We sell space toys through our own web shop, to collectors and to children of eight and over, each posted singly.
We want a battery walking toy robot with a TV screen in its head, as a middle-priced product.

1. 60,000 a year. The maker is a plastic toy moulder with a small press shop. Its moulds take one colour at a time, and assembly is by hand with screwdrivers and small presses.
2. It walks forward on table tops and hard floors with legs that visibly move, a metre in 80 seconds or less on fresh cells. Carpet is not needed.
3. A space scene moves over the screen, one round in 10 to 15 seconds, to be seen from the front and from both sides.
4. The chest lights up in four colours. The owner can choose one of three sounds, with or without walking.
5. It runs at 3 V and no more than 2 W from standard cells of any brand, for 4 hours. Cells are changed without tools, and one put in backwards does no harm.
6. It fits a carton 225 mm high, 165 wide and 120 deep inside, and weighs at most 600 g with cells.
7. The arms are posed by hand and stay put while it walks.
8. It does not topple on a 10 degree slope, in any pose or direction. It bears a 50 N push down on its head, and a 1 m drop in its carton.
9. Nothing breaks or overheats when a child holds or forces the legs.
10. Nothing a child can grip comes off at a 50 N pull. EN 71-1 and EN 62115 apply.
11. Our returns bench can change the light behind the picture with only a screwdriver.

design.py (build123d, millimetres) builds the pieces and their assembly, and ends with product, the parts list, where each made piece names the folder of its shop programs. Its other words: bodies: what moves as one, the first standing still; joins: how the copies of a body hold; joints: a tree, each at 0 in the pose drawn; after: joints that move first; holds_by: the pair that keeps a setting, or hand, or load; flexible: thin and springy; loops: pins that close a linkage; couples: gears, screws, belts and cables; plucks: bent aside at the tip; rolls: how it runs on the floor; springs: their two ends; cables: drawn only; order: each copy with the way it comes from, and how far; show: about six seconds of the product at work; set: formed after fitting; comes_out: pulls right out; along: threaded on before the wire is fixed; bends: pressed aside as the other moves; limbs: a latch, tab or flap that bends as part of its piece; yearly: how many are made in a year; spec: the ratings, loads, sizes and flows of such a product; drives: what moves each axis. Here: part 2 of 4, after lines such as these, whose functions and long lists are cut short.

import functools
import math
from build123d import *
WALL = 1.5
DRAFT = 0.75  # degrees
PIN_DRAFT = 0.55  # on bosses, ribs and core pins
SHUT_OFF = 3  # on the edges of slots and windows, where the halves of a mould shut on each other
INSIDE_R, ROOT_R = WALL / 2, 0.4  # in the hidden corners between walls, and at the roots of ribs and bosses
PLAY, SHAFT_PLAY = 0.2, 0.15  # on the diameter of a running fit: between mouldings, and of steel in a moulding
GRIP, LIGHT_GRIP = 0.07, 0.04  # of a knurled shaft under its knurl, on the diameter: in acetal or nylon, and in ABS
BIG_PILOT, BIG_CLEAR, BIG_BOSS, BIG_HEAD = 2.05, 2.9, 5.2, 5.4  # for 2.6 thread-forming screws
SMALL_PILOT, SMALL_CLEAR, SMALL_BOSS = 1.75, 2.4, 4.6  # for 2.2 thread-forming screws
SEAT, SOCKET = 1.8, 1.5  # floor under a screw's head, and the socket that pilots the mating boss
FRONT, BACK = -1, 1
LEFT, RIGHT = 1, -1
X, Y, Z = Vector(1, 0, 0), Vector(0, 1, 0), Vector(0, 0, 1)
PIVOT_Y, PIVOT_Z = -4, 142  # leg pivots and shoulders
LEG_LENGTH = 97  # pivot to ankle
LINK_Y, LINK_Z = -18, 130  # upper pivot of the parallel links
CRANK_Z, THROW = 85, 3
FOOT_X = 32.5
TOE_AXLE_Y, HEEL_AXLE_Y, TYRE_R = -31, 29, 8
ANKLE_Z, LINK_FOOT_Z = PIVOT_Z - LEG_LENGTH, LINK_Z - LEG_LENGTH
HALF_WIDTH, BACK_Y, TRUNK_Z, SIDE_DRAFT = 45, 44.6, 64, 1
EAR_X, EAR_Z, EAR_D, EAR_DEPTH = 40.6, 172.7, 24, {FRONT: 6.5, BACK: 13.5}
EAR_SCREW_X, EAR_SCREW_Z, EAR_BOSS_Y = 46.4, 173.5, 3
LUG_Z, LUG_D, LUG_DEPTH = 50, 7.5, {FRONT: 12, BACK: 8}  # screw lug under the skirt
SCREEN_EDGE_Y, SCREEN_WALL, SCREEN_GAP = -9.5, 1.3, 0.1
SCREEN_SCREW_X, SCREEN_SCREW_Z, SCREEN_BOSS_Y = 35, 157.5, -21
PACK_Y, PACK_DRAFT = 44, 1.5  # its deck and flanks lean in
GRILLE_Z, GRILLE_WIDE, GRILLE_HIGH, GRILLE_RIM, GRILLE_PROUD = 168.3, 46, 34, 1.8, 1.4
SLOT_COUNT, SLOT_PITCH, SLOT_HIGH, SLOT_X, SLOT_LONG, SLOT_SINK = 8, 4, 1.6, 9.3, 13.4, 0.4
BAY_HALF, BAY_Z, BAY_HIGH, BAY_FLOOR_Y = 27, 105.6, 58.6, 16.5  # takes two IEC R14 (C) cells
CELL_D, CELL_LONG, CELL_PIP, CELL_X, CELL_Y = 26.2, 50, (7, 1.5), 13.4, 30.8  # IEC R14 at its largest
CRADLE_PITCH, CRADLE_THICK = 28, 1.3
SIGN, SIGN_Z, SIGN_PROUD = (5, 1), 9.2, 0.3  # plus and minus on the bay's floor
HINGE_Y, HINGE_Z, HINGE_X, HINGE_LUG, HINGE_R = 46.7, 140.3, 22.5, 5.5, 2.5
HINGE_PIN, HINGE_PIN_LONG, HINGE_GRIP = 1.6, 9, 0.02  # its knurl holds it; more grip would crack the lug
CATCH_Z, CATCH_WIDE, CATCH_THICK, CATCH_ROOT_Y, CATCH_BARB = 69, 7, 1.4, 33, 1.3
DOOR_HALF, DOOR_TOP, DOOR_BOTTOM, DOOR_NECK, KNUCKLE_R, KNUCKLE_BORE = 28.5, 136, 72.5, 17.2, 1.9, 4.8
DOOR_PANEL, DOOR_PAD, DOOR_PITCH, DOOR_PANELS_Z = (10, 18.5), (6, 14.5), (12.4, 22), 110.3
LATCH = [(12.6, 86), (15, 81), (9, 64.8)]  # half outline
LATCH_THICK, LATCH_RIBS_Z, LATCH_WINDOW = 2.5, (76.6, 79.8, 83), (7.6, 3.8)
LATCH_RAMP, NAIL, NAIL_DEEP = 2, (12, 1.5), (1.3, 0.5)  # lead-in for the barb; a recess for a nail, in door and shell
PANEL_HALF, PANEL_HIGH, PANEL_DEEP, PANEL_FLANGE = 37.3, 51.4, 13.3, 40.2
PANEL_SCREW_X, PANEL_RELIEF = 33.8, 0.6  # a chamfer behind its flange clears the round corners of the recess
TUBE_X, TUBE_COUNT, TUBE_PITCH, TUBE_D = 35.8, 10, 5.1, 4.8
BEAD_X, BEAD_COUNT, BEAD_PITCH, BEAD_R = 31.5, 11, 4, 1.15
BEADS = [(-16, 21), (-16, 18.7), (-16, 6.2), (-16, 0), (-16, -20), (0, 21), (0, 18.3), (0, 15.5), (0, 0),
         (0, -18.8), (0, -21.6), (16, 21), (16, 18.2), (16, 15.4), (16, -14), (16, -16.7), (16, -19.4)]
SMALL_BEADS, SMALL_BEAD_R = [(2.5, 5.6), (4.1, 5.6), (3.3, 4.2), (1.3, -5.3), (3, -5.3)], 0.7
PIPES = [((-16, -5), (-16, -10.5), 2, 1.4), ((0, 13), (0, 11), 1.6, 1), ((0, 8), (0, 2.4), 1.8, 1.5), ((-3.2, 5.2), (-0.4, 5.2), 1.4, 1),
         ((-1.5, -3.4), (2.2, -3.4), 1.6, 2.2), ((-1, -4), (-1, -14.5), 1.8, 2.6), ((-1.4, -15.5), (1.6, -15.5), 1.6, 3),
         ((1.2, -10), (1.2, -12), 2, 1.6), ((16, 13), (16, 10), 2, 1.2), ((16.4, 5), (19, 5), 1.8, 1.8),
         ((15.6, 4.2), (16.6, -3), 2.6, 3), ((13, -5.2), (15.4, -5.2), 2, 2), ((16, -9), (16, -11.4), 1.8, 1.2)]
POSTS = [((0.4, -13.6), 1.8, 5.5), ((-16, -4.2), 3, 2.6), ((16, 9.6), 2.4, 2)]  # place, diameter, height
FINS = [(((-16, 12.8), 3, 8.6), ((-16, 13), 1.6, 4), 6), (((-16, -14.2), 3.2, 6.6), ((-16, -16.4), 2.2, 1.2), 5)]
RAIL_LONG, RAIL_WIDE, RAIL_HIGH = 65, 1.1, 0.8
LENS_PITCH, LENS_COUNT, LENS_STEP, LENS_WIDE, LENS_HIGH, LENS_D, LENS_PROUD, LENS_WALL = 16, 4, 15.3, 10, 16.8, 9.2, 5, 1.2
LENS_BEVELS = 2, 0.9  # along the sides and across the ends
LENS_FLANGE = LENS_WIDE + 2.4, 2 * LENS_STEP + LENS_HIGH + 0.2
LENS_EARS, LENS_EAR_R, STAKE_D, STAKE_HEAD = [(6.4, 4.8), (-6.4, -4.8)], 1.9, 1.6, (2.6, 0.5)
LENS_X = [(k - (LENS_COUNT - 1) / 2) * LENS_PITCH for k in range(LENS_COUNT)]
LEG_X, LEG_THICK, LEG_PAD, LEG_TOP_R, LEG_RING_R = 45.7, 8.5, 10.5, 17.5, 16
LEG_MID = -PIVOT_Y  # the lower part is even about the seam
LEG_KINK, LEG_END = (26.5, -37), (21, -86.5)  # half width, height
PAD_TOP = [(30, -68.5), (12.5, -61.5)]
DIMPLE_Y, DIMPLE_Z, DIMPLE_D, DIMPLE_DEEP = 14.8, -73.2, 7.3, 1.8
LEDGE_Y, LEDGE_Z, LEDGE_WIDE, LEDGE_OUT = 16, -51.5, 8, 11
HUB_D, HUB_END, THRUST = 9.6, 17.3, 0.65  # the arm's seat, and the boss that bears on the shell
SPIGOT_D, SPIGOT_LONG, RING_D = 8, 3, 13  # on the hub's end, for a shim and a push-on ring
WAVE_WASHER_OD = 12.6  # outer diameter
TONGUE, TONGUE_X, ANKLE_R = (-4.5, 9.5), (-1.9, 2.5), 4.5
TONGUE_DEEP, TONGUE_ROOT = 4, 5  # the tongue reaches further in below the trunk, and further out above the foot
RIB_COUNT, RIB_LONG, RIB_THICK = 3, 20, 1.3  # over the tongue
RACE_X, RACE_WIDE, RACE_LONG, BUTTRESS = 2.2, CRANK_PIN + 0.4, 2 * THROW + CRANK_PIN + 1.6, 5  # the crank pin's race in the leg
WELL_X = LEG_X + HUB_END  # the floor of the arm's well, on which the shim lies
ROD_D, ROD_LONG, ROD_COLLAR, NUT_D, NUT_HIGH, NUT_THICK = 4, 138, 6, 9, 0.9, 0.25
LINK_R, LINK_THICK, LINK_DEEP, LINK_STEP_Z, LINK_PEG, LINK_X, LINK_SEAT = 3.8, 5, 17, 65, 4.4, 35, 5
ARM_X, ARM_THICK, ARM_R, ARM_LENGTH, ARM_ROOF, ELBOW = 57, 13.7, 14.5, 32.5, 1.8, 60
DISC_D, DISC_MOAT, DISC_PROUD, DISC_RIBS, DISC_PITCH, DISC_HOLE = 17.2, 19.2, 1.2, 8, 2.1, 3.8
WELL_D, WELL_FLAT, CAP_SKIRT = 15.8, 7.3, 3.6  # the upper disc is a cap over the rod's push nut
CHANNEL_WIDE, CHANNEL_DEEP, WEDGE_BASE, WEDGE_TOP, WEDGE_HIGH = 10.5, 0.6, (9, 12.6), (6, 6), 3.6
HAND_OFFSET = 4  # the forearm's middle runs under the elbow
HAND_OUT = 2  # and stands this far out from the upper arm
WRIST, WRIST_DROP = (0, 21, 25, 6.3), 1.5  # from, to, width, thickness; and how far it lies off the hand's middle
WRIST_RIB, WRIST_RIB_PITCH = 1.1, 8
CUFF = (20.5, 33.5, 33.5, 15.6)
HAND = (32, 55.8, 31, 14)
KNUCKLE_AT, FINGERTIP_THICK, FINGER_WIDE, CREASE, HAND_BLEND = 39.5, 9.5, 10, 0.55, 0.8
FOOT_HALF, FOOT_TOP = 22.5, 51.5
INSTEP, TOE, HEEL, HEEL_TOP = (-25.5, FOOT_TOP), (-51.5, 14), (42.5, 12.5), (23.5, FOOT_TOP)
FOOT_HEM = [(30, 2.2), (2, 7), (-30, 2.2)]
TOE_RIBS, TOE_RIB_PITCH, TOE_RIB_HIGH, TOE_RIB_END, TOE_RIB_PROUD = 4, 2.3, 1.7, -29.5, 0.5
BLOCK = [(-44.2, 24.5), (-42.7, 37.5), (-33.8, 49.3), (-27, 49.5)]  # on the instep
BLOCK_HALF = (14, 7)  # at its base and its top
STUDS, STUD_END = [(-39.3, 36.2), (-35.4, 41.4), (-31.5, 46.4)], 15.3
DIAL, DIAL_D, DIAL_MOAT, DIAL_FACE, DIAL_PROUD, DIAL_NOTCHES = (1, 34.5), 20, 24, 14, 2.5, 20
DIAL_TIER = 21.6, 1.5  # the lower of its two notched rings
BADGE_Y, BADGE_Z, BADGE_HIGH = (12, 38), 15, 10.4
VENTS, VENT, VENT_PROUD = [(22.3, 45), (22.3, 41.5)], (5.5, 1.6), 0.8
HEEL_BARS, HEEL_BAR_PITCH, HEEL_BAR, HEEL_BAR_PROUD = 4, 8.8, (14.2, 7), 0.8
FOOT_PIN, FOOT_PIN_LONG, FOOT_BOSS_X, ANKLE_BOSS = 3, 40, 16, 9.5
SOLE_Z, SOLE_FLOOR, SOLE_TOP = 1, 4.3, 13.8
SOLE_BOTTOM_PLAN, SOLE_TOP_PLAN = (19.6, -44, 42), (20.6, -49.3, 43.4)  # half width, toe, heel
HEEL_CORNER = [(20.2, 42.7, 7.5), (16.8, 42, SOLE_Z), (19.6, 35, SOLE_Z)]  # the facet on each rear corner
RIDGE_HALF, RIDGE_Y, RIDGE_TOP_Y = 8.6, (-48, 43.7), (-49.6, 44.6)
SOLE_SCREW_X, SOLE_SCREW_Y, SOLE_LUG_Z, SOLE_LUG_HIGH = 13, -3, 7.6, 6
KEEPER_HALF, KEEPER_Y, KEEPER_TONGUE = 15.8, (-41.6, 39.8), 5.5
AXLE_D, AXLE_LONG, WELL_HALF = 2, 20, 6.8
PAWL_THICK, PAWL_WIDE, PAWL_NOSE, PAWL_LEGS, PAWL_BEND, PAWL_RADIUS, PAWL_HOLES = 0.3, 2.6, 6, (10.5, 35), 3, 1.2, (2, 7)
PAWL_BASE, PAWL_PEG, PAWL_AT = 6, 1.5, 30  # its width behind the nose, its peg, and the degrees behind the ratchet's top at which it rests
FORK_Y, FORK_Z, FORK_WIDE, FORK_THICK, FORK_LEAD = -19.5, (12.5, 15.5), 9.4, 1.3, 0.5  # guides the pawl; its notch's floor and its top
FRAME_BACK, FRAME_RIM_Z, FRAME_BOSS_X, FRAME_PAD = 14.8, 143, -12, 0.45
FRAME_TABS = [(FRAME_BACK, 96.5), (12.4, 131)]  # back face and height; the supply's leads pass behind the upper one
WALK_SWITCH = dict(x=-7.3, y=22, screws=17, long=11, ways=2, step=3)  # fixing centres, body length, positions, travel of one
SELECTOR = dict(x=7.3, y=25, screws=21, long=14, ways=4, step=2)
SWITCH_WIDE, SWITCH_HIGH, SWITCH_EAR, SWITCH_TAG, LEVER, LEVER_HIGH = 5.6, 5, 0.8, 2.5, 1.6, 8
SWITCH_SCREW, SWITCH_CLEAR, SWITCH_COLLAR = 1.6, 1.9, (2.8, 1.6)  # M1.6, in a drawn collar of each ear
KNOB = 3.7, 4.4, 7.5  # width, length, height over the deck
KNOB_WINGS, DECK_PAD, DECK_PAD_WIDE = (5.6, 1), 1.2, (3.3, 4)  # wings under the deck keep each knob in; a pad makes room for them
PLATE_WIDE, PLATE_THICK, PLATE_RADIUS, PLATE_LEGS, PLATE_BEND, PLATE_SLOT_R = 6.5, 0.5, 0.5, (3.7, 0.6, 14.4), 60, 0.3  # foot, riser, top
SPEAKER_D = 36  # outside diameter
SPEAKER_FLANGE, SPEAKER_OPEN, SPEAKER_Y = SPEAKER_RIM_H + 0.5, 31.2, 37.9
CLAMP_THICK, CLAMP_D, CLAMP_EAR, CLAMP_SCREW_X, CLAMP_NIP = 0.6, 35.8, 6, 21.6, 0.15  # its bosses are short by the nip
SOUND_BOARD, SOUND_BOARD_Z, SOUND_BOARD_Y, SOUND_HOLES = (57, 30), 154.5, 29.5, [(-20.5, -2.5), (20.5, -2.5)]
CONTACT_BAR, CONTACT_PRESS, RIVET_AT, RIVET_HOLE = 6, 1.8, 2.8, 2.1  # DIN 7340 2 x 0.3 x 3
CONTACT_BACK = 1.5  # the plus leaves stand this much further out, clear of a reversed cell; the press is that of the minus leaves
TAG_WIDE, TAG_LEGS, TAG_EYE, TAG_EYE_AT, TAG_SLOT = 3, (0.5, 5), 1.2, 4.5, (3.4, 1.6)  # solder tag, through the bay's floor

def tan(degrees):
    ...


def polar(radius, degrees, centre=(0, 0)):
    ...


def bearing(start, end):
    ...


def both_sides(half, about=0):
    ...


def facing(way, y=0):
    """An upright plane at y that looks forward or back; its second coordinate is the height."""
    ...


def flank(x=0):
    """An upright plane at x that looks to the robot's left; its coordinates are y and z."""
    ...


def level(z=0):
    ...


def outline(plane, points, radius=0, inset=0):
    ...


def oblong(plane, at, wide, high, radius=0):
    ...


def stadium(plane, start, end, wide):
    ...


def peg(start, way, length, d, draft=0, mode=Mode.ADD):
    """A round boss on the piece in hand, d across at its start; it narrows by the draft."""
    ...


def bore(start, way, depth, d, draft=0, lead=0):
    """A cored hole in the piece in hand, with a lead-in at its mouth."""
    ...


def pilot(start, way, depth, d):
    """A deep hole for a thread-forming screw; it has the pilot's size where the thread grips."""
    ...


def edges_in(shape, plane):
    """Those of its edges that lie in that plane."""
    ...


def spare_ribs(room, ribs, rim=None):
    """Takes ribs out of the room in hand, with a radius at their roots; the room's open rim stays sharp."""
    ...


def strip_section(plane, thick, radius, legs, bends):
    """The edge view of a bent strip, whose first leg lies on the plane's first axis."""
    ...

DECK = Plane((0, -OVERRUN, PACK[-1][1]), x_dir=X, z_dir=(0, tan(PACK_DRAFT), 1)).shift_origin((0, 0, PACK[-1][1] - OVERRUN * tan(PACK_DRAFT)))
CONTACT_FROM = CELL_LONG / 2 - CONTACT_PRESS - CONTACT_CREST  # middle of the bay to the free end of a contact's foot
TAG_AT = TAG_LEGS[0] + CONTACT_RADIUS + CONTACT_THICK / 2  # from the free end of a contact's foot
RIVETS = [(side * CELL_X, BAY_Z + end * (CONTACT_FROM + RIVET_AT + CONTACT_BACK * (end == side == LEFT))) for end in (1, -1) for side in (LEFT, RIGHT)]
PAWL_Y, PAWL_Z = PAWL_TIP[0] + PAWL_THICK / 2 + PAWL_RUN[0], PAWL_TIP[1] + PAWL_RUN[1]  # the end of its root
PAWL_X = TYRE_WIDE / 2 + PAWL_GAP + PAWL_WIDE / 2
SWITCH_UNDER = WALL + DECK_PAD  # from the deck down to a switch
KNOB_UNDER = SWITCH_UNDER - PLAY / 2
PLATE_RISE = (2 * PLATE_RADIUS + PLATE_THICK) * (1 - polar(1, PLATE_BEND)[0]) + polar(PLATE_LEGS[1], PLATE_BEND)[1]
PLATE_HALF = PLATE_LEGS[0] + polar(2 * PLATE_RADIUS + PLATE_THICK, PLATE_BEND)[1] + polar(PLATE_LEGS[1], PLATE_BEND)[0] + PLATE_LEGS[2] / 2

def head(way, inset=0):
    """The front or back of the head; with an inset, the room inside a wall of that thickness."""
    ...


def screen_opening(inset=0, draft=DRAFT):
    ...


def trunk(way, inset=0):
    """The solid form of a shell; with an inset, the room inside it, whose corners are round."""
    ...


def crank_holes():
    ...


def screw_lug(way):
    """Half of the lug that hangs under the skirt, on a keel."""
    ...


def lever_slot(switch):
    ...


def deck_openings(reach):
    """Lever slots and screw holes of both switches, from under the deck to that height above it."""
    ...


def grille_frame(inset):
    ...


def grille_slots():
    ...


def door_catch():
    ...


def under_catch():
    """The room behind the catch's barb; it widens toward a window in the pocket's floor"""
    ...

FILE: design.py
def make_rear_shell():
    inside, tube_end = PACK_Y - WALL, SCREEN_BOSS_Y - SOCKET
    tube_d = BIG_HEAD + 2.8  # at its free end
    with BuildPart() as room:
        add(trunk(BACK, WALL))
        for side in (LEFT, RIGHT):
            peg((side * SCREEN_SCREW_X, tube_end, SCREEN_SCREW_Z), Y, BACK_Y - tube_end, tube_d, -PIN_DRAFT, Mode.SUBTRACT)
    with BuildPart() as shell:
        add(trunk(BACK))
        add(room.part, mode=Mode.SUBTRACT)
        split(bisect_by=facing(BACK))
        crank_holes()
        screw_lug(BACK)
        bore((0, 0, LUG_Z), Y, SEAT, BIG_CLEAR)
        bore((0, SEAT, LUG_Z), Y, LUG_DEPTH[BACK], BIG_HEAD, -PIN_DRAFT)
        for side in (LEFT, RIGHT):
            # screw wells: one reaches forward to the screen, one lies in the ear
            peg((side * SCREEN_SCREW_X, tube_end, SCREEN_SCREW_Z), Y, -tube_end, tube_d, -PIN_DRAFT)
            ear_end, ear_floor = EAR_BOSS_Y - SOCKET, EAR_DEPTH[BACK] - WALL + 0.1
            peg((side * EAR_SCREW_X, ear_end, EAR_SCREW_Z), Y, ear_floor - ear_end, tube_d, -PIN_DRAFT)
            extrude(oblong(facing(FRONT, ear_floor), (side * (EAR_SCREW_X + 2.9), EAR_SCREW_Z - 0.4), 4, 7.4), ear_floor - ear_end - 0.2, taper=PIN_DRAFT)
            for x, z, boss_y, mouth in ((SCREEN_SCREW_X, SCREEN_SCREW_Z, SCREEN_BOSS_Y, BACK_Y), (EAR_SCREW_X, EAR_SCREW_Z, EAR_BOSS_Y, EAR_DEPTH[BACK])):
                bore((side * x, boss_y + SEAT, z), Y, mouth - boss_y, BIG_HEAD, -PIN_DRAFT)
                bore((side * x, boss_y, z), Y, SEAT, BIG_CLEAR)
                bore((side * x, boss_y - SOCKET, z), Y, SOCKET, BIG_BOSS + PLAY, lead=0.3)
            # hinge lug of the door
            lug = flank(side * (HINGE_X + HINGE_LUG / 2))
            extrude(stadium(lug, (HINGE_Y - 5, HINGE_Z), (HINGE_Y - 0.1, HINGE_Z), 2 * HINGE_R) & oblong(lug, (BACK_Y + 4.5, HINGE_Z), 10, 10), HINGE_LUG / 2, both=True)
            bore((side * (HINGE_X + HINGE_LUG), HINGE_Y, HINGE_Z), -side * X, HINGE_LUG, HINGE_PIN - HINGE_GRIP)
            # a tongue closes the front shell's notch behind the cross rod
            extrude(oblong(facing(FRONT), (side * (HALF_WIDTH - WALL / 2), PIVOT_Z), WALL - 0.1, ROD_D + 2 * PLAY), -PIVOT_Y - (ROD_D + PLAY) / 2, taper=SHUT_OFF)
            # which way round the cell goes: plus and minus on the floor
            for end, bar in ((side, SIGN), (side, SIGN[::-1]), (-side, SIGN)):
                extrude(oblong(facing(FRONT, BAY_FLOOR_Y), (side * CELL_X, BAY_Z + end * SIGN_Z), *bar), -SIGN_PROUD)
            # slot for the contact's solder tag
            tag_z = BAY_Z + CONTACT_FROM + CONTACT_BACK * (side == LEFT) - TAG_AT
            extrude(oblong(facing(FRONT, BAY_FLOOR_Y), (side * CELL_X, tag_z + 0.4), *TAG_SLOT), WALL, mode=Mode.SUBTRACT)
        # speaker seat, and the bosses of its clamp
        peg((0, inside + 0.7, GRILLE_Z), -Y, inside + 1.7 - SPEAKER_Y, SPEAKER_D + 2.6, DRAFT)
        bore((0, SPEAKER_Y - 1, GRILLE_Z), Y, 1, SPEAKER_D + PLAY)
        extrude(oblong(facing(FRONT, SPEAKER_Y), (0, GRILLE_Z + SPEAKER_D / 2), 24, 12), 1, mode=Mode.SUBTRACT)  # its lip is open where the switches go in
        bore((0, SPEAKER_Y, GRILLE_Z), Y, inside - SPEAKER_Y, SPEAKER_D - 2.6)
        for side in (LEFT, RIGHT):
            top = SPEAKER_Y - SPEAKER_FLANGE + CLAMP_NIP
            peg((side * CLAMP_SCREW_X, inside, GRILLE_Z), -Y, inside - top, SMALL_BOSS + 0.8, DRAFT)
            bore((side * CLAMP_SCREW_X, top, GRILLE_Z), Y, 6.3, SMALL_PILOT, lead=0.25)
        # speaker grille
        extrude(grille_frame(0) - grille_frame(GRILLE_RIM), GRILLE_PROUD + 0.4)
        for side in (LEFT, RIGHT):
            extrude(oblong(facing(FRONT, PACK_Y + 0.05), (side * SLOT_X, GRILLE_Z), SLOT_LONG + 0.2, GRILLE_HIGH - 2 * GRILLE_RIM - 0.2), SLOT_SINK + 0.05, mode=Mode.SUBTRACT)
        add(grille_slots(), mode=Mode.SUBTRACT)
        # bosses of the sound board
        for x, z in SOUND_HOLES:
            peg((x, inside + 0.6, SOUND_BOARD_Z + z), -Y, inside + 0.6 - SOUND_BOARD_Y, SMALL_BOSS + 0.2, PIN_DRAFT)
            pilot((x, SOUND_BOARD_Y, SOUND_BOARD_Z + z), Y, inside - SOUND_BOARD_Y, SMALL_PILOT)
        # between the cells, the bosses of the gearbox; rivet holes of the contacts
        for y, z in FRAME_TABS:
            pad = y + PLAY - FRAME_PAD
            peg((0, BAY_FLOOR_Y, z), Y, 5, SMALL_BOSS + 0.2, DRAFT)
            peg((0, BAY_FLOOR_Y - WALL, z), -Y, BAY_FLOOR_Y - WALL - pad, SMALL_BOSS + 1, DRAFT)
            bore((0, pad, z), Y, BAY_FLOOR_Y + 4 - pad, SMALL_PILOT, lead=0.25)
        for x, z in RIVETS:
            bore((x, BAY_FLOOR_Y, z), -Y, WALL, RIVET_HOLE)
        # the door's catch, with a window under its barb
        add(door_catch())
        add(under_catch(), mode=Mode.SUBTRACT)
        extrude(oblong(facing(FRONT, BACK_Y), (0, LATCH[-1][1]), NAIL[0], 2 * NAIL[1]), NAIL_DEEP[1], mode=Mode.SUBTRACT)  # for a nail
        for switch in (WALK_SWITCH, SELECTOR):  # pads under the deck
            pad = [(DECK_PAD_WIDE[0] / 2, switch["y"] - switch["screws"] / 2 - 2.2), (DECK_PAD_WIDE[1] / 2, inside + 0.5)]
            extrude(outline(DECK.offset(-SWITCH_UNDER), both_sides(pad, switch["x"])), DECK_PAD + 0.3)
        add(deck_openings(1), mode=Mode.SUBTRACT)
    return shell.part


def make_screen():
    with BuildPart() as room:
        add(head(FRONT, SCREEN_WALL))
        for side in (LEFT, RIGHT):  # screw bosses
            peg((side * SCREEN_SCREW_X, SCREEN_BOSS_Y, SCREEN_SCREW_Z), -Y, 30, BIG_BOSS, -PIN_DRAFT, Mode.SUBTRACT)
    with BuildPart() as screen:
        add(head(FRONT))
        add(screen_opening(SCREEN_GAP), mode=Mode.INTERSECT)
        add(room.part, mode=Mode.SUBTRACT)
        for side in (LEFT, RIGHT):
            pilot((side * SCREEN_SCREW_X, SCREEN_BOSS_Y, SCREEN_SCREW_Z), -Y, 22, BIG_PILOT)
    return screen.part


def latch_reliefs():
    """Behind the door's latch plate: a ramp that lifts the barb, and a rebate for a nail. Origin on the hinge's axis"""
    sill = CATCH_Z - 0.1 - HINGE_Z
    with BuildPart() as reliefs:
        extrude(outline(flank(), [(-KNUCKLE_R, sill), (LATCH_RAMP - KNUCKLE_R, sill), (-KNUCKLE_R, sill - CATCH_BARB)]), LATCH_WINDOW[0] / 2, both=True)
        extrude(oblong(facing(BACK, -KNUCKLE_R), (0, LATCH[-1][1] - HINGE_Z), NAIL[0], 2 * NAIL[1]), NAIL_DEEP[0])
    return reliefs.part


def make_door():
    """Origin on the hinge's axis."""
    def face(out):
        return Plane((0, out - KNUCKLE_R, -HINGE_Z), x_dir=-X, z_dir=Y)

    bar = HINGE_X - PLAY
    with BuildPart() as door:
        half = [(DOOR_HALF, DOOR_BOTTOM), (DOOR_HALF, DOOR_TOP), (DOOR_NECK, DOOR_TOP), (DOOR_NECK, DOOR_TOP + 1.8), (bar, DOOR_TOP + 1.8), (bar, HINGE_Z)]
        extrude(outline(face(0), both_sides(half)), WALL + 0.1)
        extrude(oblong(face(0.1), (0, HINGE_Z - KNUCKLE_R / 2), 2 * bar, KNUCKLE_R), KNUCKLE_R - 0.1)
        peg((-bar, 0, 0), X, 2 * bar, 2 * KNUCKLE_R)
        for side in (LEFT, RIGHT):
            bore((side * bar, 0, 0), -side * X, KNUCKLE_BORE, HINGE_PIN + SHAFT_PLAY)
        # eight sunk panels, each with a raised pad
        for size, radius, amount, start, mode in ((DOOR_PANEL, 0.4, 0.5, WALL - 0.4, Mode.SUBTRACT), (DOOR_PAD, 0.9, 1, WALL - 0.4, Mode.ADD)):
            with BuildSketch(face(start)):
                with Locations((0, DOOR_PANELS_Z)):
                    with GridLocations(*DOOR_PITCH, 4, 2):
                        RectangleRounded(*size, radius)
            extrude(amount=amount, mode=mode)
        # ribs that keep the cells down
        for side in (LEFT, RIGHT):
            extrude(oblong(face(0), (side * CELL_X, BAY_Z), 1, CRADLE_PITCH + 10), CELL_Y + CELL_D / 2 + 1.5 * PLAY - HINGE_Y + KNUCKLE_R)
        # latch plate
        extrude(outline(face(0), both_sides(LATCH), 1), LATCH_THICK)
        for z in LATCH_RIBS_Z:
            extrude(stadium(face(LATCH_THICK), (-4.9, z), (4.9, z), 1.2), 0.5)
        extrude(oblong(face(0), (0, CATCH_Z - 0.1 + LATCH_WINDOW[1] / 2), *LATCH_WINDOW), LATCH_THICK, mode=Mode.SUBTRACT)
        add(latch_reliefs(), mode=Mode.SUBTRACT)
    return door.part


def panel_box(inset):
    with BuildPart() as box:
        extrude(oblong(level(), (0, 0), 2 * (PANEL_HALF - inset), PANEL_HIGH - 2 * inset, 2), PANEL_DEEP - inset, taper=PIN_DRAFT)
    return box.part


def make_chest_panel(staked=True):
    """Origin in the middle of its rim; z points forward."""
    inside = PANEL_DEEP - WALL
    with BuildPart() as room:
        add(panel_box(WALL))
        for side in (LEFT, RIGHT):  # two screw bosses
            peg((side * PANEL_SCREW_X, 0, inside), -Z, inside, SMALL_BOSS + 0.4, PIN_DRAFT, Mode.SUBTRACT)
        fillet(edges_in(room, level(inside)), INSIDE_R)
        for x in LENS_X:  # a flat seat for each lens strip
            extrude(oblong(level(inside), (x, 0), *(size + PLAY for size in LENS_FLANGE), 0.6), -INSIDE_R)
    with BuildPart() as panel:
        add(panel_box(0))
        extrude(oblong(level(), (0, 0), 2 * PANEL_FLANGE, PANEL_HIGH + 0.2), WALL)
        chamfer(edges_in(panel, level()).filter_by(Axis.X), PANEL_RELIEF)
        # a row of tubes with nozzles down each side
        with GridLocations(2 * TUBE_X, TUBE_PITCH, 2, TUBE_COUNT):
            for z, length, d, draft in ((0.5, PANEL_DEEP + 0.3, TUBE_D, 1), (PANEL_DEEP + 0.8, 0.9, 3.2, 10), (PANEL_DEEP + 1.7, 1.8, 2, 5)):
                peg((0, 0, z), Z, length, d, draft)
        # beads, rails and pipework
        with Locations((0, 0, PANEL_DEEP)):
            with GridLocations(2 * BEAD_X, BEAD_PITCH, 2, BEAD_COUNT):
                Sphere(BEAD_R)
            with Locations(*BEADS):
                Sphere(BEAD_R)
            with Locations(*SMALL_BEADS):
                Sphere(SMALL_BEAD_R)
        for end in (1, -1):
            extrude(oblong(level(PANEL_DEEP), (0, end * (PANEL_HIGH / 2 - 0.9)), RAIL_LONG, RAIL_WIDE), RAIL_HIGH, taper=10)
        for start, end, wide, high in PIPES:
            extrude(stadium(level(PANEL_DEEP), start, end, wide), high, taper=7)
        for at, d, high in POSTS:
            peg((*at, PANEL_DEEP), Z, high, d, 3)
        for base, top, high in FINS:
            loft([oblong(level(PANEL_DEEP), *base), oblong(level(PANEL_DEEP + high), *top)])
        add(room.part, mode=Mode.SUBTRACT)
        # windows of the lenses
        with BuildSketch(level(inside)):
            with GridLocations(LENS_PITCH, 2 * LENS_STEP, LENS_COUNT, 2):
                RectangleRounded(LENS_WIDE + PLAY, LENS_HIGH + PLAY, 0.6)
            with GridLocations(LENS_PITCH, 0, LENS_COUNT, 1):
                Circle((LENS_D + PLAY) / 2)
        extrude(amount=WALL, mode=Mode.SUBTRACT)
        # studs that are staked over the lens strips
        head_d, head_high = STAKE_HEAD
        with Locations(*[(x + u, v, inside) for x in LENS_X for u, v in LENS_EARS]):
            peg((0, 0, 0), -Z, LENS_WALL + (0 if staked else head_high * (head_d / STAKE_D) ** 2), STAKE_D)
            if staked:
                peg((0, 0, -LENS_WALL), -Z, head_high, head_d)
        for side in (LEFT, RIGHT):
            pilot((side * PANEL_SCREW_X, 0, 0), Z, inside - 0.5, SMALL_PILOT)
    return panel.part


def lens_bodies(inset):
    """Two oblong lenses with bevelled sides and ends, and a round one between them."""
    high, start = WALL + LENS_PROUD - inset, -LENS_WALL * (1.5 if inset else 1)
    with BuildPart() as lenses:
        for end in (1, -1):
            extrude(oblong(level(start), (0, end * LENS_STEP), LENS_WIDE - 2 * inset, LENS_HIGH - 2 * inset), high - start, taper=1.5)
        chamfer(lenses.edges().group_by(Axis.Z)[-1].filter_by(Axis.Y), LENS_BEVELS[0] - 0.6 * inset)
        for y, way in [(end * LENS_STEP + way * (LENS_HIGH / 2 - inset), way) for end in (1, -1) for way in (1, -1)]:
            bevel = LENS_BEVELS[1] + 0.2 - 0.6 * inset
            extrude(outline(flank(), [(y, high), (y - way * bevel, high), (y, high - bevel)]), LENS_WIDE, both=True, mode=Mode.SUBTRACT)
        peg((0, 0, start), Z, high - start, LENS_D - 2 * inset, 2)
    return lenses.part


def make_lens_strip():
    """Origin on the face that lies against the chest panel."""
    with BuildPart() as strip:
        with BuildSketch(level(-LENS_WALL)):
            RectangleRounded(*LENS_FLANGE, 0.5)
            with Locations(*LENS_EARS):
                Circle(LENS_EAR_R)
                Circle((STAKE_D + PLAY) / 2, mode=Mode.SUBTRACT)
        extrude(amount=LENS_WALL)
        add(lens_bodies(0))
        add(lens_bodies(LENS_WALL), mode=Mode.SUBTRACT)
        bore((0, 0, WALL + LENS_PROUD), -Z, 0.3, LENS_D - 3.4, 45)
    return strip.part


def make_knob():
    """It comes up through the deck from below. Origin under its wings."""
    wide, long, high = KNOB
    with BuildPart() as knob:
        extrude(oblong(level(), (0, 0), wide, long, 0.4), KNOB_UNDER + high, taper=PIN_DRAFT)
        chamfer(knob.edges().group_by(Axis.Z)[-1], 0.2)
        extrude(oblong(level(), (0, 0), KNOB_WINGS[0], long, 0.4), KNOB_WINGS[1])
        extrude(oblong(level(), (0, 0), LEVER - LIGHT_GRIP, LEVER - LIGHT_GRIP), LEVER_HIGH - PLAY / 2, mode=Mode.SUBTRACT)
        extrude(oblong(level(), (0, 0), LEVER + 0.6, LEVER + 0.6), 0.5, taper=45, mode=Mode.SUBTRACT)
    return knob.part


def make_selector_plate():
    """A low bridge on two feet."""
    legs, bends = PLATE_LEGS + PLATE_LEGS[1::-1], (PLATE_BEND, -PLATE_BEND, -PLATE_BEND, PLATE_BEND)
    with BuildPart() as plate:
        extrude(strip_section(flank().shift_origin((0, -PLATE_HALF, 0)), PLATE_THICK, PLATE_RADIUS, legs, bends), PLATE_WIDE / 2, both=True)
        with BuildSketch():
            RectangleRounded(*lever_slot(SELECTOR), PLATE_SLOT_R)
            with GridLocations(0, SELECTOR["screws"], 1, 2):
                Circle(SWITCH_CLEAR / 2)
        extrude(amount=PLATE_RISE + PLATE_THICK, mode=Mode.SUBTRACT)
    return plate.part


# ================================================================ legs and arms
def leg_outline(x, inset=0):
    half = both_sides([LEG_KINK, LEG_END], LEG_MID)

    def touch(point, way):
        return polar(LEG_TOP_R, bearing((0, 0), point) + way * math.degrees(math.acos(LEG_TOP_R / math.hypot(*point))))

    with BuildSketch(flank(x)) as sketch:
        with BuildLine():
            Polyline(touch(half[0], 1), *half, touch(half[-1], -1))
            ThreePointArc(touch(half[-1], -1), (0, LEG_TOP_R), touch(half[0], 1))
        make_face()
        fillet(sketch.vertices().group_by(Axis.Y)[0], 3)
        if inset:
            offset(amount=-inset, kind=Kind.INTERSECTION)
    return sketch.sketch


def leg_body(inset=0):
    """The leg plate's solid form, with the raised ring at its top and the pad at its foot."""
    with BuildPart() as body:
        extrude(leg_outline(0, inset), LEG_PAD - inset, taper=1)
        upper = both_sides([(u, v - inset) for u, v in reversed(PAD_TOP)] + [(PAD_TOP[0][0], 30)], LEG_MID)
        extrude(outline(flank(LEG_THICK - inset), upper), LEG_PAD, mode=Mode.SUBTRACT)
        if not inset:
            fillet([e for e in body.edges() if abs(e.center().X - LEG_THICK) < 0.01 and e.center().Z > LEG_KINK[1]], 1)
        peg((LEG_THICK - inset, 0, 0), X, LEG_PAD - LEG_THICK, 2 * (LEG_RING_R - inset), 10)
    return body.part


def triangle(plane, y, z, wide, high):
    return outline(plane, [(y - wide / 2, z), (y + wide / 2, z), (y, z + high)])

def make_left_leg():
    """Origin on the pivot, in the inner face."""
    race = LEG_MID, CRANK_Z - PIVOT_Z
    rib_places = [TONGUE[0] + RIB_THICK / 2 + k * (TONGUE[1] - TONGUE[0] - RIB_THICK) / (RIB_COUNT - 1) for k in range(RIB_COUNT)]
    with BuildPart() as ribs:  # over the tongue
        for y in rib_places:
            extrude(oblong(flank(LEG_PAD - 1), (y, LEG_END[1] + RIB_LONG / 2 + 0.5), RIB_THICK, RIB_LONG), -LEG_PAD, taper=PIN_DRAFT)
    with BuildPart() as race_walls:  # round the crank pin, with a buttress behind each
        for wide, high, radius in ((RACE_WIDE + 2 * WALL, RACE_LONG + 2 * WALL, 1 + WALL), (RACE_WIDE + 2 * (WALL + BUTTRESS), RIB_THICK, 0)):
            extrude(oblong(flank(RACE_X), race, wide, high, radius), LEG_PAD, taper=-PIN_DRAFT)
    with BuildPart() as rounded:
        add(leg_body(WALL))
        fillet(edges_in(rounded, flank(LEG_PAD - WALL)), INSIDE_R)
        fillet(rounded.faces().filter_by(Plane.YZ).sort_by(SortBy.AREA)[-2].outer_wire().edges(), INSIDE_R)
    with BuildPart() as room:
        add(leg_body(WALL))
        spare_ribs(room, ribs.part, flank())
        add(rounded.part, mode=Mode.INTERSECT)
        spare_ribs(room, race_walls.part)
    with BuildPart() as leg:
        add(leg_body())
        add(room.part, mode=Mode.SUBTRACT)
        extrude(oblong(flank(RACE_X), race, RACE_WIDE, RACE_LONG, 1), LEG_THICK - WALL - RACE_X, taper=PIN_DRAFT, mode=Mode.SUBTRACT)
        for way in (FRONT, BACK):
            # dimple with a dome in it
            at = Vector(LEG_PAD, LEG_MID + way * DIMPLE_Y, DIMPLE_Z)
            peg(at - X, -X, DIMPLE_DEEP + 0.4, DIMPLE_D + 2.4, 5)
            bore(at, -X, DIMPLE_DEEP, DIMPLE_D, 15)
            with Locations(Plane(at - X * DIMPLE_DEEP, z_dir=X)):
                Sphere(1.6, 0, 90, align=(Align.CENTER, Align.CENTER, Align.MIN))
            # sunk triangle with a ledge
            extrude(triangle(flank(LEG_THICK), LEG_MID + way * LEDGE_Y, LEDGE_Z - 3, LEDGE_WIDE + 1.6, 11), -0.5, mode=Mode.SUBTRACT)
            extrude(oblong(flank(LEG_THICK - 0.5), (LEG_MID + way * LEDGE_Y, LEDGE_Z), LEDGE_WIDE, 1.5), LEDGE_OUT - LEG_THICK + 0.5, taper=3)
        extrude(triangle(flank(LEG_PAD), LEG_MID, DIMPLE_Z + 1.7, 8.5, 8.5), -0.5, mode=Mode.SUBTRACT)
        # bearing on the cross rod, and the hub for the arm
        peg((LEG_PAD - WALL, 0, 0), -X, LEG_PAD - WALL + THRUST, ROD_D + 3.6, DRAFT)
        fillet(edges_in(leg, flank(LEG_PAD - WALL)).sort_by_distance((LEG_PAD, 0, 0))[0], INSIDE_R)
        chamfer(leg.edges().group_by(Axis.X)[0], 0.4)
        peg((HUB_END, 0, 0), -X, HUB_END - LEG_PAD, HUB_D, -PIN_DRAFT)
        chamfer(leg.edges().group_by(Axis.X)[-1], 0.3)
        peg((HUB_END, 0, 0), X, SPIGOT_LONG, SPIGOT_D)
        chamfer(leg.edges().group_by(Axis.X)[-1], 0.3)
        for mouth in (-THRUST, HUB_END + SPIGOT_LONG):  # two core pins meet in the wall
            reach = LEG_PAD - WALL / 2 - mouth
            bore((mouth, 0, 0), X * reach, abs(reach), ROD_D + SHAFT_PLAY + 2 * abs(reach) * tan(PIN_DRAFT), PIN_DRAFT, lead=0.3)
        # tongue that carries the ankle pin
        with BuildSketch(flank()) as tongue:
            Polygon((TONGUE[0], LEG_END[1] + 1), (-ANKLE_R, -LEG_LENGTH), (ANKLE_R - 0.6, -LEG_LENGTH - 1), (TONGUE[1], LEG_END[1] - 5), (TONGUE[1], LEG_END[1] + 1), align=None)
            with Locations((0, -LEG_LENGTH)):
                Circle(ANKLE_R)
        for reach in TONGUE_X:
            extrude(tongue.sketch, reach)
        deep = [(TONGUE[0], LEG_END[1] - 1), (-ANKLE_R, -LEG_LENGTH), (ANKLE_R - 0.6, -LEG_LENGTH - 1), (TONGUE[1], LEG_END[1] - 5), (TONGUE[1], LEG_END[1] - 1)]
        extrude(outline(flank(), deep), -TONGUE_DEEP)
        extrude(oblong(flank(), (sum(TONGUE) / 2, LEG_END[1] - 0.9), TONGUE[1] - TONGUE[0], 3.8), TONGUE_ROOT)
        for y in rib_places:
            extrude(oblong(flank(), (y, LEG_END[1] + 3.5), RIB_THICK - 0.2, 6), TONGUE_X[0])
        peg((0, 0, -LEG_LENGTH), -X, ANKLE_BOSS, FOOT_PIN + 5, DRAFT)
        bore((-ANKLE_BOSS, 0, -LEG_LENGTH), X, ANKLE_BOSS + TONGUE_X[1], FOOT_PIN - LIGHT_GRIP, lead=0.3)
    return leg.part


def make_right_leg():
    with BuildPart() as leg:
        add(mirror(make_left_leg(), Plane.YZ, mode=Mode.PRIVATE))
    return leg.part


def forearm():
    """A plane at the elbow, in the hand's rim: along the forearm, and down across it from its middle."""
    along = Vector(0, *polar(1, -90 - ELBOW))
    return Plane(Vector(HAND_OUT, 0, -ARM_LENGTH) + X.cross(along) * HAND_OFFSET, x_dir=along, z_dir=X)


def wedge(inset=0):
    """The block between the two discs."""
    loft([oblong(flank(x), (0, -ARM_LENGTH / 2), size[0] - 2.4 * inset, size[1] - 3.2 * inset)
          for x, size in ((ARM_THICK - CHANNEL_DEEP - inset * ARM_ROOF / WALL - 0.1, WEDGE_BASE), (ARM_THICK + WEDGE_HIGH - inset, WEDGE_TOP))])


def wrist_ribs():
    """Two ribs through the wrist"""
    with BuildPart() as ribs:
        for way in (1, -1):
            rib = oblong(forearm(), (WRIST[1] / 2 + 1, way * WRIST_RIB_PITCH / 2 - WRIST_DROP), WRIST[1], WRIST_RIB)
            extrude(rib, ARM_THICK, taper=-PIN_DRAFT)
    return ribs.part


def arm_body(inset=0):
    """The arm's solid form: upper arm, wrist, cuff and hand; with an inset, the room inside it."""
    roof = inset * ARM_ROOF / WALL
    edge_on = Plane(forearm().origin, x_dir=forearm().x_dir, z_dir=-forearm().y_dir)  # along the forearm, and outward
    with BuildPart() as hand:
        for (start, end, wide, thick), before, after in ((CUFF, inset, inset), (HAND, -inset, inset)):
            extrude(oblong(forearm(), ((start + before + end - after) / 2, 0), end - after - start - before, wide - 2 * inset), thick - inset, taper=2)
        bevel = [(CUFF[0] - 1, CUFF[3] - 5.5 - 1.4 * inset), (CUFF[0] + 5.5 + 1.4 * inset, CUFF[3] + 1), (CUFF[0] - 1, CUFF[3] + 1)]
        slope = [(KNUCKLE_AT, HAND[3] - inset), (HAND[1], FINGERTIP_THICK - inset), (HAND[1], HAND[3] + 1), (KNUCKLE_AT, HAND[3] + 1)]
        for cut in (bevel, slope):
            extrude(outline(edge_on, cut), CUFF[2], both=True, mode=Mode.SUBTRACT)
        middles = [(e, forearm().to_local_coords(e.center())) for e in hand.edges()]
        if inset:
            fillet([e for e, at in middles if at.Z > 1 and not e.is_interior], INSIDE_R)
        else:
            fillet([e for e, at in middles if at.Z > FINGERTIP_THICK - 0.1 and (abs(at.Y) > HAND[2] / 2 - 1 or at.X > HAND[1] - 1)
                    and not CUFF[1] - 1 < at.X < CUFF[1]], HAND_BLEND)
    with BuildPart() as wrist:
        start, end, wide, thick = WRIST
        under = HAND_OUT if inset else 0
        extrude(oblong(forearm().offset(-under), ((start + end + 2 * inset) / 2, -WRIST_DROP), end - start + 2 * inset, wide - 2 * inset), under + thick - inset, taper=2)
        if inset:
            fillet(wrist.edges().group_by(Axis.X)[-1].filter_by(Axis(forearm().origin, forearm().x_dir)), INSIDE_R)
        if inset == WALL:
            spare_ribs(wrist, wrist_ribs())
    with BuildPart() as body:
        extrude(stadium(flank(), (0, 0), (0, -ARM_LENGTH), 2 * (ARM_R - inset)), ARM_THICK - roof, taper=1)
        fillet(body.edges().group_by(Axis.X)[-1], INSIDE_R if inset else 1.5)
        if inset == WALL:
            spare_ribs(body, wrist_ribs(), forearm())
        add(wrist.part)
        add(hand.part)
        wedge(inset)
    return body.part


def crease(start, end):
    """A V-groove between two points of the hand, each given along the forearm, across it and outward."""
    a, b = (forearm().from_local_coords(p) for p in (start, end))
    way = (b - a).normalized()
    square = forearm().x_dir if start[0] == end[0] == KNUCKLE_AT else forearm().y_dir
    section = Plane(a - way * CREASE, x_dir=square - way * way.dot(square), z_dir=way)
    extrude(outline(section, [(1.4 * CREASE, 0), (0, CREASE), (-1.4 * CREASE, 0), (0, -CREASE)]), (b - a).length + 2 * CREASE, mode=Mode.SUBTRACT)


def ribbed_disc(x, z=0):
    peg((x, 0, z), X, CHANNEL_DEEP + DISC_PROUD, DISC_D, 8)
    with BuildSketch(Plane.XZ) as grooves:
        with Locations((x + CHANNEL_DEEP + DISC_PROUD, z)):
            with GridLocations(0, DISC_PITCH, 1, DISC_RIBS):
                Polygon((-0.6, 0), (0.1, -0.85), (0.1, 0.85), align=None)
    extrude(grooves.sketch, DISC_D / 2, both=True, mode=Mode.SUBTRACT)


def well_outline(x, grow=0):
    """The well in the shoulder; a flat at its top clocks the cap."""
    with BuildSketch(flank(x)) as sketch:
        Circle(WELL_D / 2 + grow)
        with Locations((0, WELL_FLAT + grow)):
            Rectangle(WELL_D, WELL_D, align=(Align.CENTER, Align.MIN), mode=Mode.SUBTRACT)
    return sketch.sketch


def make_left_arm():
    """Origin on the shoulder's axis, in the inner face."""
    floor, seat = ARM_THICK - CHANNEL_DEEP, WELL_X - WALL - ARM_X
    with BuildPart() as well:
        peg((floor, 0, 0), -X, floor - seat - WALL, WELL_D, PIN_DRAFT)
        fillet(well.edges().sort_by(Axis.X)[0], INSIDE_R)
        split(bisect_by=Plane((floor, 0, WELL_FLAT), z_dir=(tan(PIN_DRAFT), 0, -1)))
    with BuildPart() as arm:
        add(arm_body())
        # a sunk channel round the wedge, and the elbow's ribbed disc in it
        with BuildSketch(flank(floor)):
            with Locations((0, -ARM_LENGTH / 2)):
                Rectangle(CHANNEL_WIDE, ARM_LENGTH)
                with GridLocations(0, ARM_LENGTH, 1, 2):
                    Circle(DISC_MOAT / 2)
        extrude(amount=CHANNEL_DEEP + WEDGE_HIGH, mode=Mode.SUBTRACT)
        wedge()
        ribbed_disc(floor, -ARM_LENGTH)
        # creases at the knuckles and between the fingers
        half, lean = HAND[2] / 2, tan(2)
        crease((KNUCKLE_AT, -half, HAND[3]), (KNUCKLE_AT, half, HAND[3]))
        for way in (1, -1):
            crease((KNUCKLE_AT, way * half, 0), (KNUCKLE_AT, way * (half - HAND[3] * lean), HAND[3]))
            tip = (HAND[1] - FINGERTIP_THICK * lean, way * FINGER_WIDE / 2, FINGERTIP_THICK + 0.1)
            crease((KNUCKLE_AT + 1.5, way * FINGER_WIDE / 2, HAND[3] - 0.35), tip)
            crease((HAND[1], way * FINGER_WIDE / 2, 0), tip)
        add(arm_body(WALL), mode=Mode.SUBTRACT)
        # under the wrist the elbow's rim ends square, in its full wall
        start, end, wide, _ = WRIST
        relief = oblong(forearm().offset(-HAND_OUT), ((start + end) / 2, wide / 2 - WRIST_DROP), end - start, 4 * WALL)
        extrude(relief, HAND_OUT, taper=2, mode=Mode.SUBTRACT)
        # well for shim, ring and push nut, and under it the socket that turns on the leg's hub
        extrude(well_outline(ARM_THICK - ARM_ROOF, WALL), seat - ARM_THICK + ARM_ROOF, taper=DRAFT)
        fillet(edges_in(arm, flank(ARM_THICK - ARM_ROOF)).sort_by(SortBy.LENGTH)[-1], INSIDE_R)
        add(well.part, mode=Mode.SUBTRACT)
        peg((seat, 0, 0), -X, seat, WAVE_WASHER_OD + 0.4, DRAFT)
        fillet(edges_in(arm, flank(seat)).sort_by_distance((seat, 0, 0))[0], ROOT_R)
        bore((0, 0, 0), X, seat + WALL, HUB_D + PLAY + 2 * (seat + WALL) * tan(PIN_DRAFT), PIN_DRAFT, lead=0.3)
    return arm.part


def make_shoulder_cap():
    """Origin in the face that lies on the arm."""
    with BuildPart() as cap:
        ribbed_disc(0)
        extrude(well_outline(0, -PLAY / 4), -CAP_SKIRT, taper=PIN_DRAFT)
        chamfer(cap.edges().group_by(Axis.X)[0], 0.3)
        extrude(well_outline(-CAP_SKIRT, -1.2), CAP_SKIRT, taper=DRAFT, mode=Mode.SUBTRACT)
        bore((0, 0, 0), X, CHANNEL_DEEP + DISC_PROUD, DISC_HOLE)
    return cap.part


def make_right_arm():
    with BuildPart() as arm:
        add(mirror(make_left_arm(), Plane.YZ, mode=Mode.PRIVATE))
    return arm.part


def make_link():
    """The inner leg. Origin on its upper pivot, in its flat outer face."""
    step = LINK_STEP_Z - LINK_Z
    with BuildPart() as link:
        extrude(stadium(flank(), (0, 0), (0, -LEG_LENGTH), 2 * LINK_R), -LINK_THICK, taper=PIN_DRAFT)
        extrude(stadium(flank(), (0, step - LINK_R), (0, -LEG_LENGTH), 2 * LINK_R), -LINK_DEEP, taper=PIN_DRAFT)
        # cored out from the inner side
        for top, bottom, deep in ((-LINK_R - 2.2, step + 2.4, LINK_THICK), (step - LINK_R, LINK_R + 1.6 - LEG_LENGTH, LINK_DEEP)):
            extrude(stadium(flank(-deep), (0, top), (0, bottom), 2 * LINK_R - 2.7), deep - WALL, taper=PIN_DRAFT, mode=Mode.SUBTRACT)
        fillet(edges_in(link, flank(-WALL)), INSIDE_R)
        bore((-LINK_THICK, 0, 0), X, LINK_THICK, LINK_PEG + PLAY + 0.05, PIN_DRAFT, lead=0.3)
        bore((-LINK_DEEP, 0, -LEG_LENGTH), X, LINK_DEEP - LINK_SEAT, FOOT_PIN + 1.5 * PLAY, PIN_DRAFT, lead=0.3)
        bore((0, 0, -LEG_LENGTH), -X, LINK_SEAT, FOOT_PIN - LIGHT_GRIP)
    return link.part


# ================================================================ feet
def slope_plane(low, high, way):
    """The instep or the heel as a plane: across the foot, and up the slope from its lower edge."""
    up = Vector(0, high[0] - low[0], high[1] - low[1]).normalized()
    return Plane((0, *low), x_dir=-way * X, z_dir=(-way * X).cross(up))


def foot_profile():
    return outline(flank(), [TOE, INSTEP, HEEL_TOP, HEEL, *FOOT_HEM])


def foot_body(inset=0):
    """Half a foot, solid, with the block on its instep; with an inset, its room, which is open below."""
    instep = slope_plane(TOE, INSTEP, FRONT)
    if inset:
        below = [(2 * low[0] - high[0], 2 * low[1] - high[1]) for low, high in ((HEEL, HEEL_TOP), (TOE, INSTEP))]
        profile = outline(flank(), [INSTEP, HEEL_TOP, *below], inset=inset)
    else:
        profile = foot_profile()
    with BuildPart() as block:
        extrude(outline(flank(), [*BLOCK, (BLOCK[-1][0] + 4, BLOCK[-1][1] - 3), (BLOCK[0][0] + 5, BLOCK[0][1] - 4)], inset=inset), BLOCK_HALF[0] + 3, taper=1)
        proud = instep.to_local_coords(Vector(0, *BLOCK[1])).Z
        lean = instep.z_dir * (BLOCK_HALF[0] - BLOCK_HALF[1]) + X * proud
        split(bisect_by=Plane(instep.origin + X * (BLOCK_HALF[0] - 1.5 * inset), z_dir=-lean))
        if inset:
            fillet([e for e in block.edges() if e.center().X > 1 and instep.to_local_coords(e.center()).Z > 0], INSIDE_R)
    with BuildPart() as body:
        extrude(profile, FOOT_HALF - inset, taper=DRAFT)
        fillet([e for e in body.edges() if e.bounding_box().max.Z > FOOT_TOP / 2 and e.center().X > 1], INSIDE_R if inset else 1.2)
        add(block.part)
    return body.part


def foot_openings():
    """Where the link and the leg's tongue pass through the top."""
    with BuildPart() as openings:
        for front, back, reach in ((LINK_Y - LINK_R - 1.3, LINK_Y + LINK_R + 1.5, FOOT_X - LINK_X + LINK_DEEP + 0.5),
                                   (PIVOT_Y + TONGUE[0] - 1, PIVOT_Y + TONGUE[1] + 1, FOOT_BOSS_X + 0.2)):
            extrude(oblong(flank(reach), ((front + back) / 2, FOOT_TOP - 0.5), back - front - 0.4, 3.6), -reach, taper=-SHUT_OFF)
    return openings.part


def make_left_foot_half():
    """The half on the robot's left of either foot. Origin on the floor, in the foot's middle plane."""
    side, inside, heel = flank(FOOT_HALF), FOOT_HALF - WALL, slope_plane(HEEL, HEEL_TOP, BACK)
    with BuildPart() as half:
        add(foot_body())
        # ribs round the toe
        for k in range(TOE_RIBS):
            z = TOE[1] + TOE_RIB_HIGH / 2 + 0.2 + k * TOE_RIB_PITCH
            nose = TOE[0] + (z - TOE[1]) * (INSTEP[0] - TOE[0]) / (INSTEP[1] - TOE[1])
            extrude(stadium(flank(), (nose + 0.1, z), (TOE_RIB_END - 0.8, z), TOE_RIB_HIGH), FOOT_HALF + TOE_RIB_PROUD, taper=PIN_DRAFT)
        # studs beside the block
        for y, z in STUDS:
            peg((BLOCK_HALF[1] - 1, y, z), X, 5.2, 4.6, 4)
            peg((BLOCK_HALF[1] + 4, y, z), X, STUD_END - BLOCK_HALF[1] - 4, 2.9, 7)
        # bars across the heel
        long, high = HEEL_BAR
        for k in range(HEEL_BARS):
            up = (math.dist(HEEL, HEEL_TOP) - (HEEL_BARS - 1) * HEEL_BAR_PITCH) / 2 + k * HEEL_BAR_PITCH
            bar = [(0, high / 2), (5 - long, high / 2 - 0.2), (-long, high / 2 - 2.2), (-long, 2.2 - high / 2), (5 - long, 0.2 - high / 2), (0, -high / 2)]
            leaning = Plane(heel.origin + heel.z_dir * HEEL_BAR_PROUD, x_dir=-X + heel.z_dir * tan(DRAFT), z_dir=heel.z_dir + X * tan(DRAFT))
            extrude(outline(leaning, [(u + 0.1 * (u == 0), up + v) for u, v in bar]), -HEEL_BAR_PROUD - 0.6)
        split(bisect_by=flank())
        add(foot_body(WALL), mode=Mode.SUBTRACT)
        add(foot_openings(), mode=Mode.SUBTRACT)
        # sunk on the side: the dial's moat, a groove and a badge
        badge = [(BADGE_Y[0], BADGE_Z - 2.4), (BADGE_Y[0] + 4, BADGE_Z - BADGE_HIGH / 2), (BADGE_Y[1], BADGE_Z - BADGE_HIGH / 2),
                 (BADGE_Y[1], BADGE_Z + BADGE_HIGH / 2), (BADGE_Y[0] + 4, BADGE_Z + BADGE_HIGH / 2), (BADGE_Y[0], BADGE_Z + 2.4)]
        with BuildSketch(side):
            with Locations(DIAL):
                Circle(DIAL_MOAT / 2)
                Rectangle(1.8, 2 * DIAL[1])
            Polygon(*badge, align=None)
        extrude(amount=-0.5, mode=Mode.SUBTRACT)
        # two raised slats by the heel
        with BuildSketch(flank(FOOT_HALF)):
            with Locations(*VENTS):
                SlotOverall(*VENT)
        extrude(amount=VENT_PROUD, taper=15)
        # three shingles in the badge
        sunk, step = FOOT_HALF - 0.5, 6.6
        for k in range(3):
            end = BADGE_Y[1] - 0.9 - k * step
            with BuildPart(mode=Mode.PRIVATE) as shingle:
                start = end - step if k < 2 else BADGE_Y[0]
                extrude(outline(level(), [(sunk, start), (sunk + 0.7, start), (sunk + 1.4, end), (sunk, end)]), FOOT_TOP)
                extrude(outline(flank(sunk), badge, inset=0.8), 2, mode=Mode.INTERSECT)
            add(shingle.part)
        # the dial: two notched rings round a disc that bears a triangle
        for (d, high), turn in ((DIAL_TIER, 180 / DIAL_NOTCHES), ((DIAL_D, DIAL_PROUD + 0.4), 0)):
            with BuildSketch(flank(sunk)):
                with Locations(DIAL):
                    Circle(d / 2)
                    with PolarLocations(d / 2 + 0.2, DIAL_NOTCHES, turn):
                        Circle(0.9, mode=Mode.SUBTRACT)
            extrude(amount=high)
        bore((FOOT_HALF + DIAL_PROUD, *DIAL), -X, 1.7, DIAL_FACE + 1.4, 20)
        peg((FOOT_HALF + DIAL_PROUD - 1.7, *DIAL), X, 0.6, DIAL_FACE - 1.6, 10)
        extrude(triangle(flank(FOOT_HALF + DIAL_PROUD - 1.1), DIAL[0], DIAL[1] - 3.4, 7.5, 8.6), 0.6)
        # bearings of the ankle pin and the link pin
        for y, z in ((PIVOT_Y, ANKLE_Z), (LINK_Y, LINK_FOOT_Z)):
            peg((inside, y, z), -X, inside - FOOT_BOSS_X, FOOT_PIN + 3.2, DRAFT)
            fillet(edges_in(half, flank(inside)).filter_by(GeomType.CIRCLE).sort_by_distance((inside, y, z))[0], ROOT_R)
            bore((FOOT_BOSS_X, y, z), X, FOOT_PIN_LONG / 2 + 0.2 - FOOT_BOSS_X, FOOT_PIN + SHAFT_PLAY, lead=0.3)
        # lug for the sole's screw
        extrude(oblong(flank(inside), (SOLE_SCREW_Y, SOLE_LUG_Z + SOLE_LUG_HIGH / 2 - 0.05), SMALL_BOSS - 0.2, SOLE_LUG_HIGH), SOLE_SCREW_X - 2.4 - inside, taper=PIN_DRAFT)
        bore((SOLE_SCREW_X, SOLE_SCREW_Y, SOLE_LUG_Z - 0.2), Z, SOLE_LUG_HIGH + 0.4, SMALL_PILOT)
    return half.part


def make_right_foot_half():
    with BuildPart() as half:
        add(mirror(make_left_foot_half(), Plane.YZ, mode=Mode.PRIVATE))
    return half.part


def sole_plan(z, inset=0, ridge=False):
    share = (z - SOLE_Z) / (SOLE_TOP - SOLE_Z)
    low, high = SOLE_BOTTOM_PLAN, SOLE_TOP_PLAN
    if ridge:
        low, high = (RIDGE_HALF - 0.6, *RIDGE_Y), (RIDGE_HALF, *RIDGE_TOP_Y)
    half, toe, heel = (a + share * (b - a) for a, b in zip(low, high))
    return oblong(level(z), (0, (toe + heel) / 2), 2 * (half - inset), heel - toe - 2.3 * inset, 1 if ridge or inset else 1.6)


def sole_body(inset=0):
    """The sole's solid form, with the ridges at toe and heel; with an inset, the room above its floor."""
    with BuildPart() as body:
        for ridge in (False, True):
            loft([sole_plan(z, inset, ridge) for z in (SOLE_FLOOR + inset if inset else SOLE_Z, SOLE_TOP + inset)])
    return body.part


def keeper_outline(z, grow=0, ends=RIDGE_Y):
    half = [(KEEPER_TONGUE, ends[0]), (KEEPER_TONGUE, KEEPER_Y[0]), (KEEPER_HALF, KEEPER_Y[0]),
            (KEEPER_HALF, KEEPER_Y[1]), (KEEPER_TONGUE, KEEPER_Y[1]), (KEEPER_TONGUE, ends[1])]
    return outline(level(z), both_sides(half), inset=-grow)


def sole_notches():
    """The sole's rim drops toward the heel, and is notched for the foot's lugs."""
    drop = [(SOLE_TOP_PLAN[1] + 6, SOLE_TOP), (HEEL[0] - 1.4, HEEL[1] - 1.5), (HEEL[0] + 0.3, HEEL[1] - 0.1), (HEEL[0] + 4, HEEL[1] - 0.1), (HEEL[0] + 4, SOLE_TOP)]
    notch = both_sides([(SMALL_BOSS / 2 + 0.2, SOLE_LUG_Z - 0.2), (SMALL_BOSS / 2 + 0.8, SOLE_TOP)], SOLE_SCREW_Y)
    with BuildPart() as notches:
        for points in (drop, notch):
            extrude(outline(flank(), points), FOOT_HALF, both=True)
    return notches.part


def roller_wells():
    """Open from below, with a slot for each axle"""
    with BuildPart() as wells:
        for y in (TOE_AXLE_Y, HEEL_AXLE_Y):
            extrude(oblong(level(SOLE_FLOOR), (0, y), AXLE_LONG + 0.5, AXLE_D + PLAY), TYRE_R + AXLE_D / 2 - SOLE_FLOOR, taper=PIN_DRAFT)
            extrude(oblong(level(SOLE_FLOOR), (0, y), 2 * WELL_HALF + 0.15, 2 * TYRE_R + 1.2), TYRE_R - 1, taper=PIN_DRAFT)
    return wells.part


def axle_seats():
    """A bar across each well, of which a block stays on each side"""
    with BuildPart() as seats:
        for y in (TOE_AXLE_Y, HEEL_AXLE_Y):
            extrude(oblong(level(SOLE_FLOOR + WALL), (0, y), AXLE_LONG + 3.7, AXLE_D + 3.5), TYRE_R + AXLE_D / 2 - SOLE_FLOOR, taper=SHUT_OFF)
    return seats.part


def pawl_fork():
    """Near the pawl's nose, it keeps the leaf over the ratchet and off the tyre, and leaves it free to lift"""
    floor, (notch, top), at = SOLE_FLOOR + WALL, FORK_Z, (PAWL_X, FORK_Y)
    with BuildPart() as fork:
        extrude(oblong(level(floor), at, FORK_WIDE, FORK_THICK), top - floor, taper=PIN_DRAFT)
        extrude(oblong(level(notch), at, PAWL_BASE + PLAY, 2 * FORK_THICK), top - notch, taper=-SHUT_OFF, mode=Mode.SUBTRACT)
        chamfer(edges_in(fork, level(top)).filter_by(Axis.Y).sort_by(Axis.X)[1:3], FORK_LEAD)
    return fork.part


def make_sole():
    floor = SOLE_FLOOR + WALL
    with BuildPart() as sole:
        add(sole_body())
        add(sole_body(WALL), mode=Mode.SUBTRACT)
        add(sole_notches(), mode=Mode.SUBTRACT)
        # facets on the rear corners
        for side in (LEFT, RIGHT):
            top, rear, front = (Vector(side * x, y, z) for x, y, z in HEEL_CORNER)
            split(bisect_by=Plane(top, z_dir=side * (rear - top).cross(front - top)))
        # recess for the keeper, open at toe and heel
        extrude(keeper_outline(SOLE_Z, PLAY, (RIDGE_Y[0] - 3, RIDGE_Y[1] + 3)), SOLE_FLOOR - SOLE_Z, taper=1, mode=Mode.SUBTRACT)
        add(axle_seats())
        add(roller_wells(), mode=Mode.SUBTRACT)
        for side in (LEFT, RIGHT):
            peg((side * SOLE_SCREW_X, SOLE_SCREW_Y, floor), Z, SOLE_LUG_Z - floor, SMALL_BOSS + 0.6, DRAFT)
            bore((side * SOLE_SCREW_X, SOLE_SCREW_Y, SOLE_FLOOR), Z, SOLE_LUG_Z - SOLE_FLOOR, SMALL_CLEAR)
        # post and peg of the pawl
        peg_y, screw_y = (PAWL_Y - along for along in PAWL_HOLES)
        peg((PAWL_X, screw_y, floor), Z, PAWL_Z - floor, SMALL_BOSS + 0.2, DRAFT)
        extrude(stadium(level(floor), (PAWL_X, screw_y + 2), (PAWL_X, peg_y), 2.8), PAWL_Z - floor, taper=DRAFT)
        peg((PAWL_X, peg_y, PAWL_Z), Z, 1.2, PAWL_PEG, 5)
        bore((PAWL_X, screw_y, PAWL_Z), -Z, PAWL_Z - floor - 0.5, SMALL_PILOT, lead=0.25)
        add(pawl_fork())
    return sole.part


def make_keeper():
    """Holds the axles in the sole; its ends show at toe and heel."""
    under = SOLE_FLOOR - WALL
    with BuildPart() as keeper:
        extrude(keeper_outline(under, ends=(RIDGE_Y[0] - 0.3, RIDGE_Y[1] + 0.3)), WALL)
        for y in (TOE_AXLE_Y, HEEL_AXLE_Y):
            extrude(oblong(level(under), (0, y), 2 * WELL_HALF, 2 * TYRE_R - 0.2), WALL, mode=Mode.SUBTRACT)
            for side in (LEFT, RIGHT):
                extrude(oblong(level(SOLE_FLOOR), (side * (WELL_HALF + AXLE_LONG / 2) / 2, y), 2.6, AXLE_D - 0.2), TYRE_R - AXLE_D / 2 - SOLE_FLOOR - 0.05, taper=2)
        extrude(oblong(level(under), (0, (TOE_AXLE_Y + HEEL_AXLE_Y) / 2), 16, 28, 3), WALL, mode=Mode.SUBTRACT)
        for side in (LEFT, RIGHT):
            bore((side * SOLE_SCREW_X, SOLE_SCREW_Y, under), Z, WALL, SMALL_CLEAR)
    return keeper.part
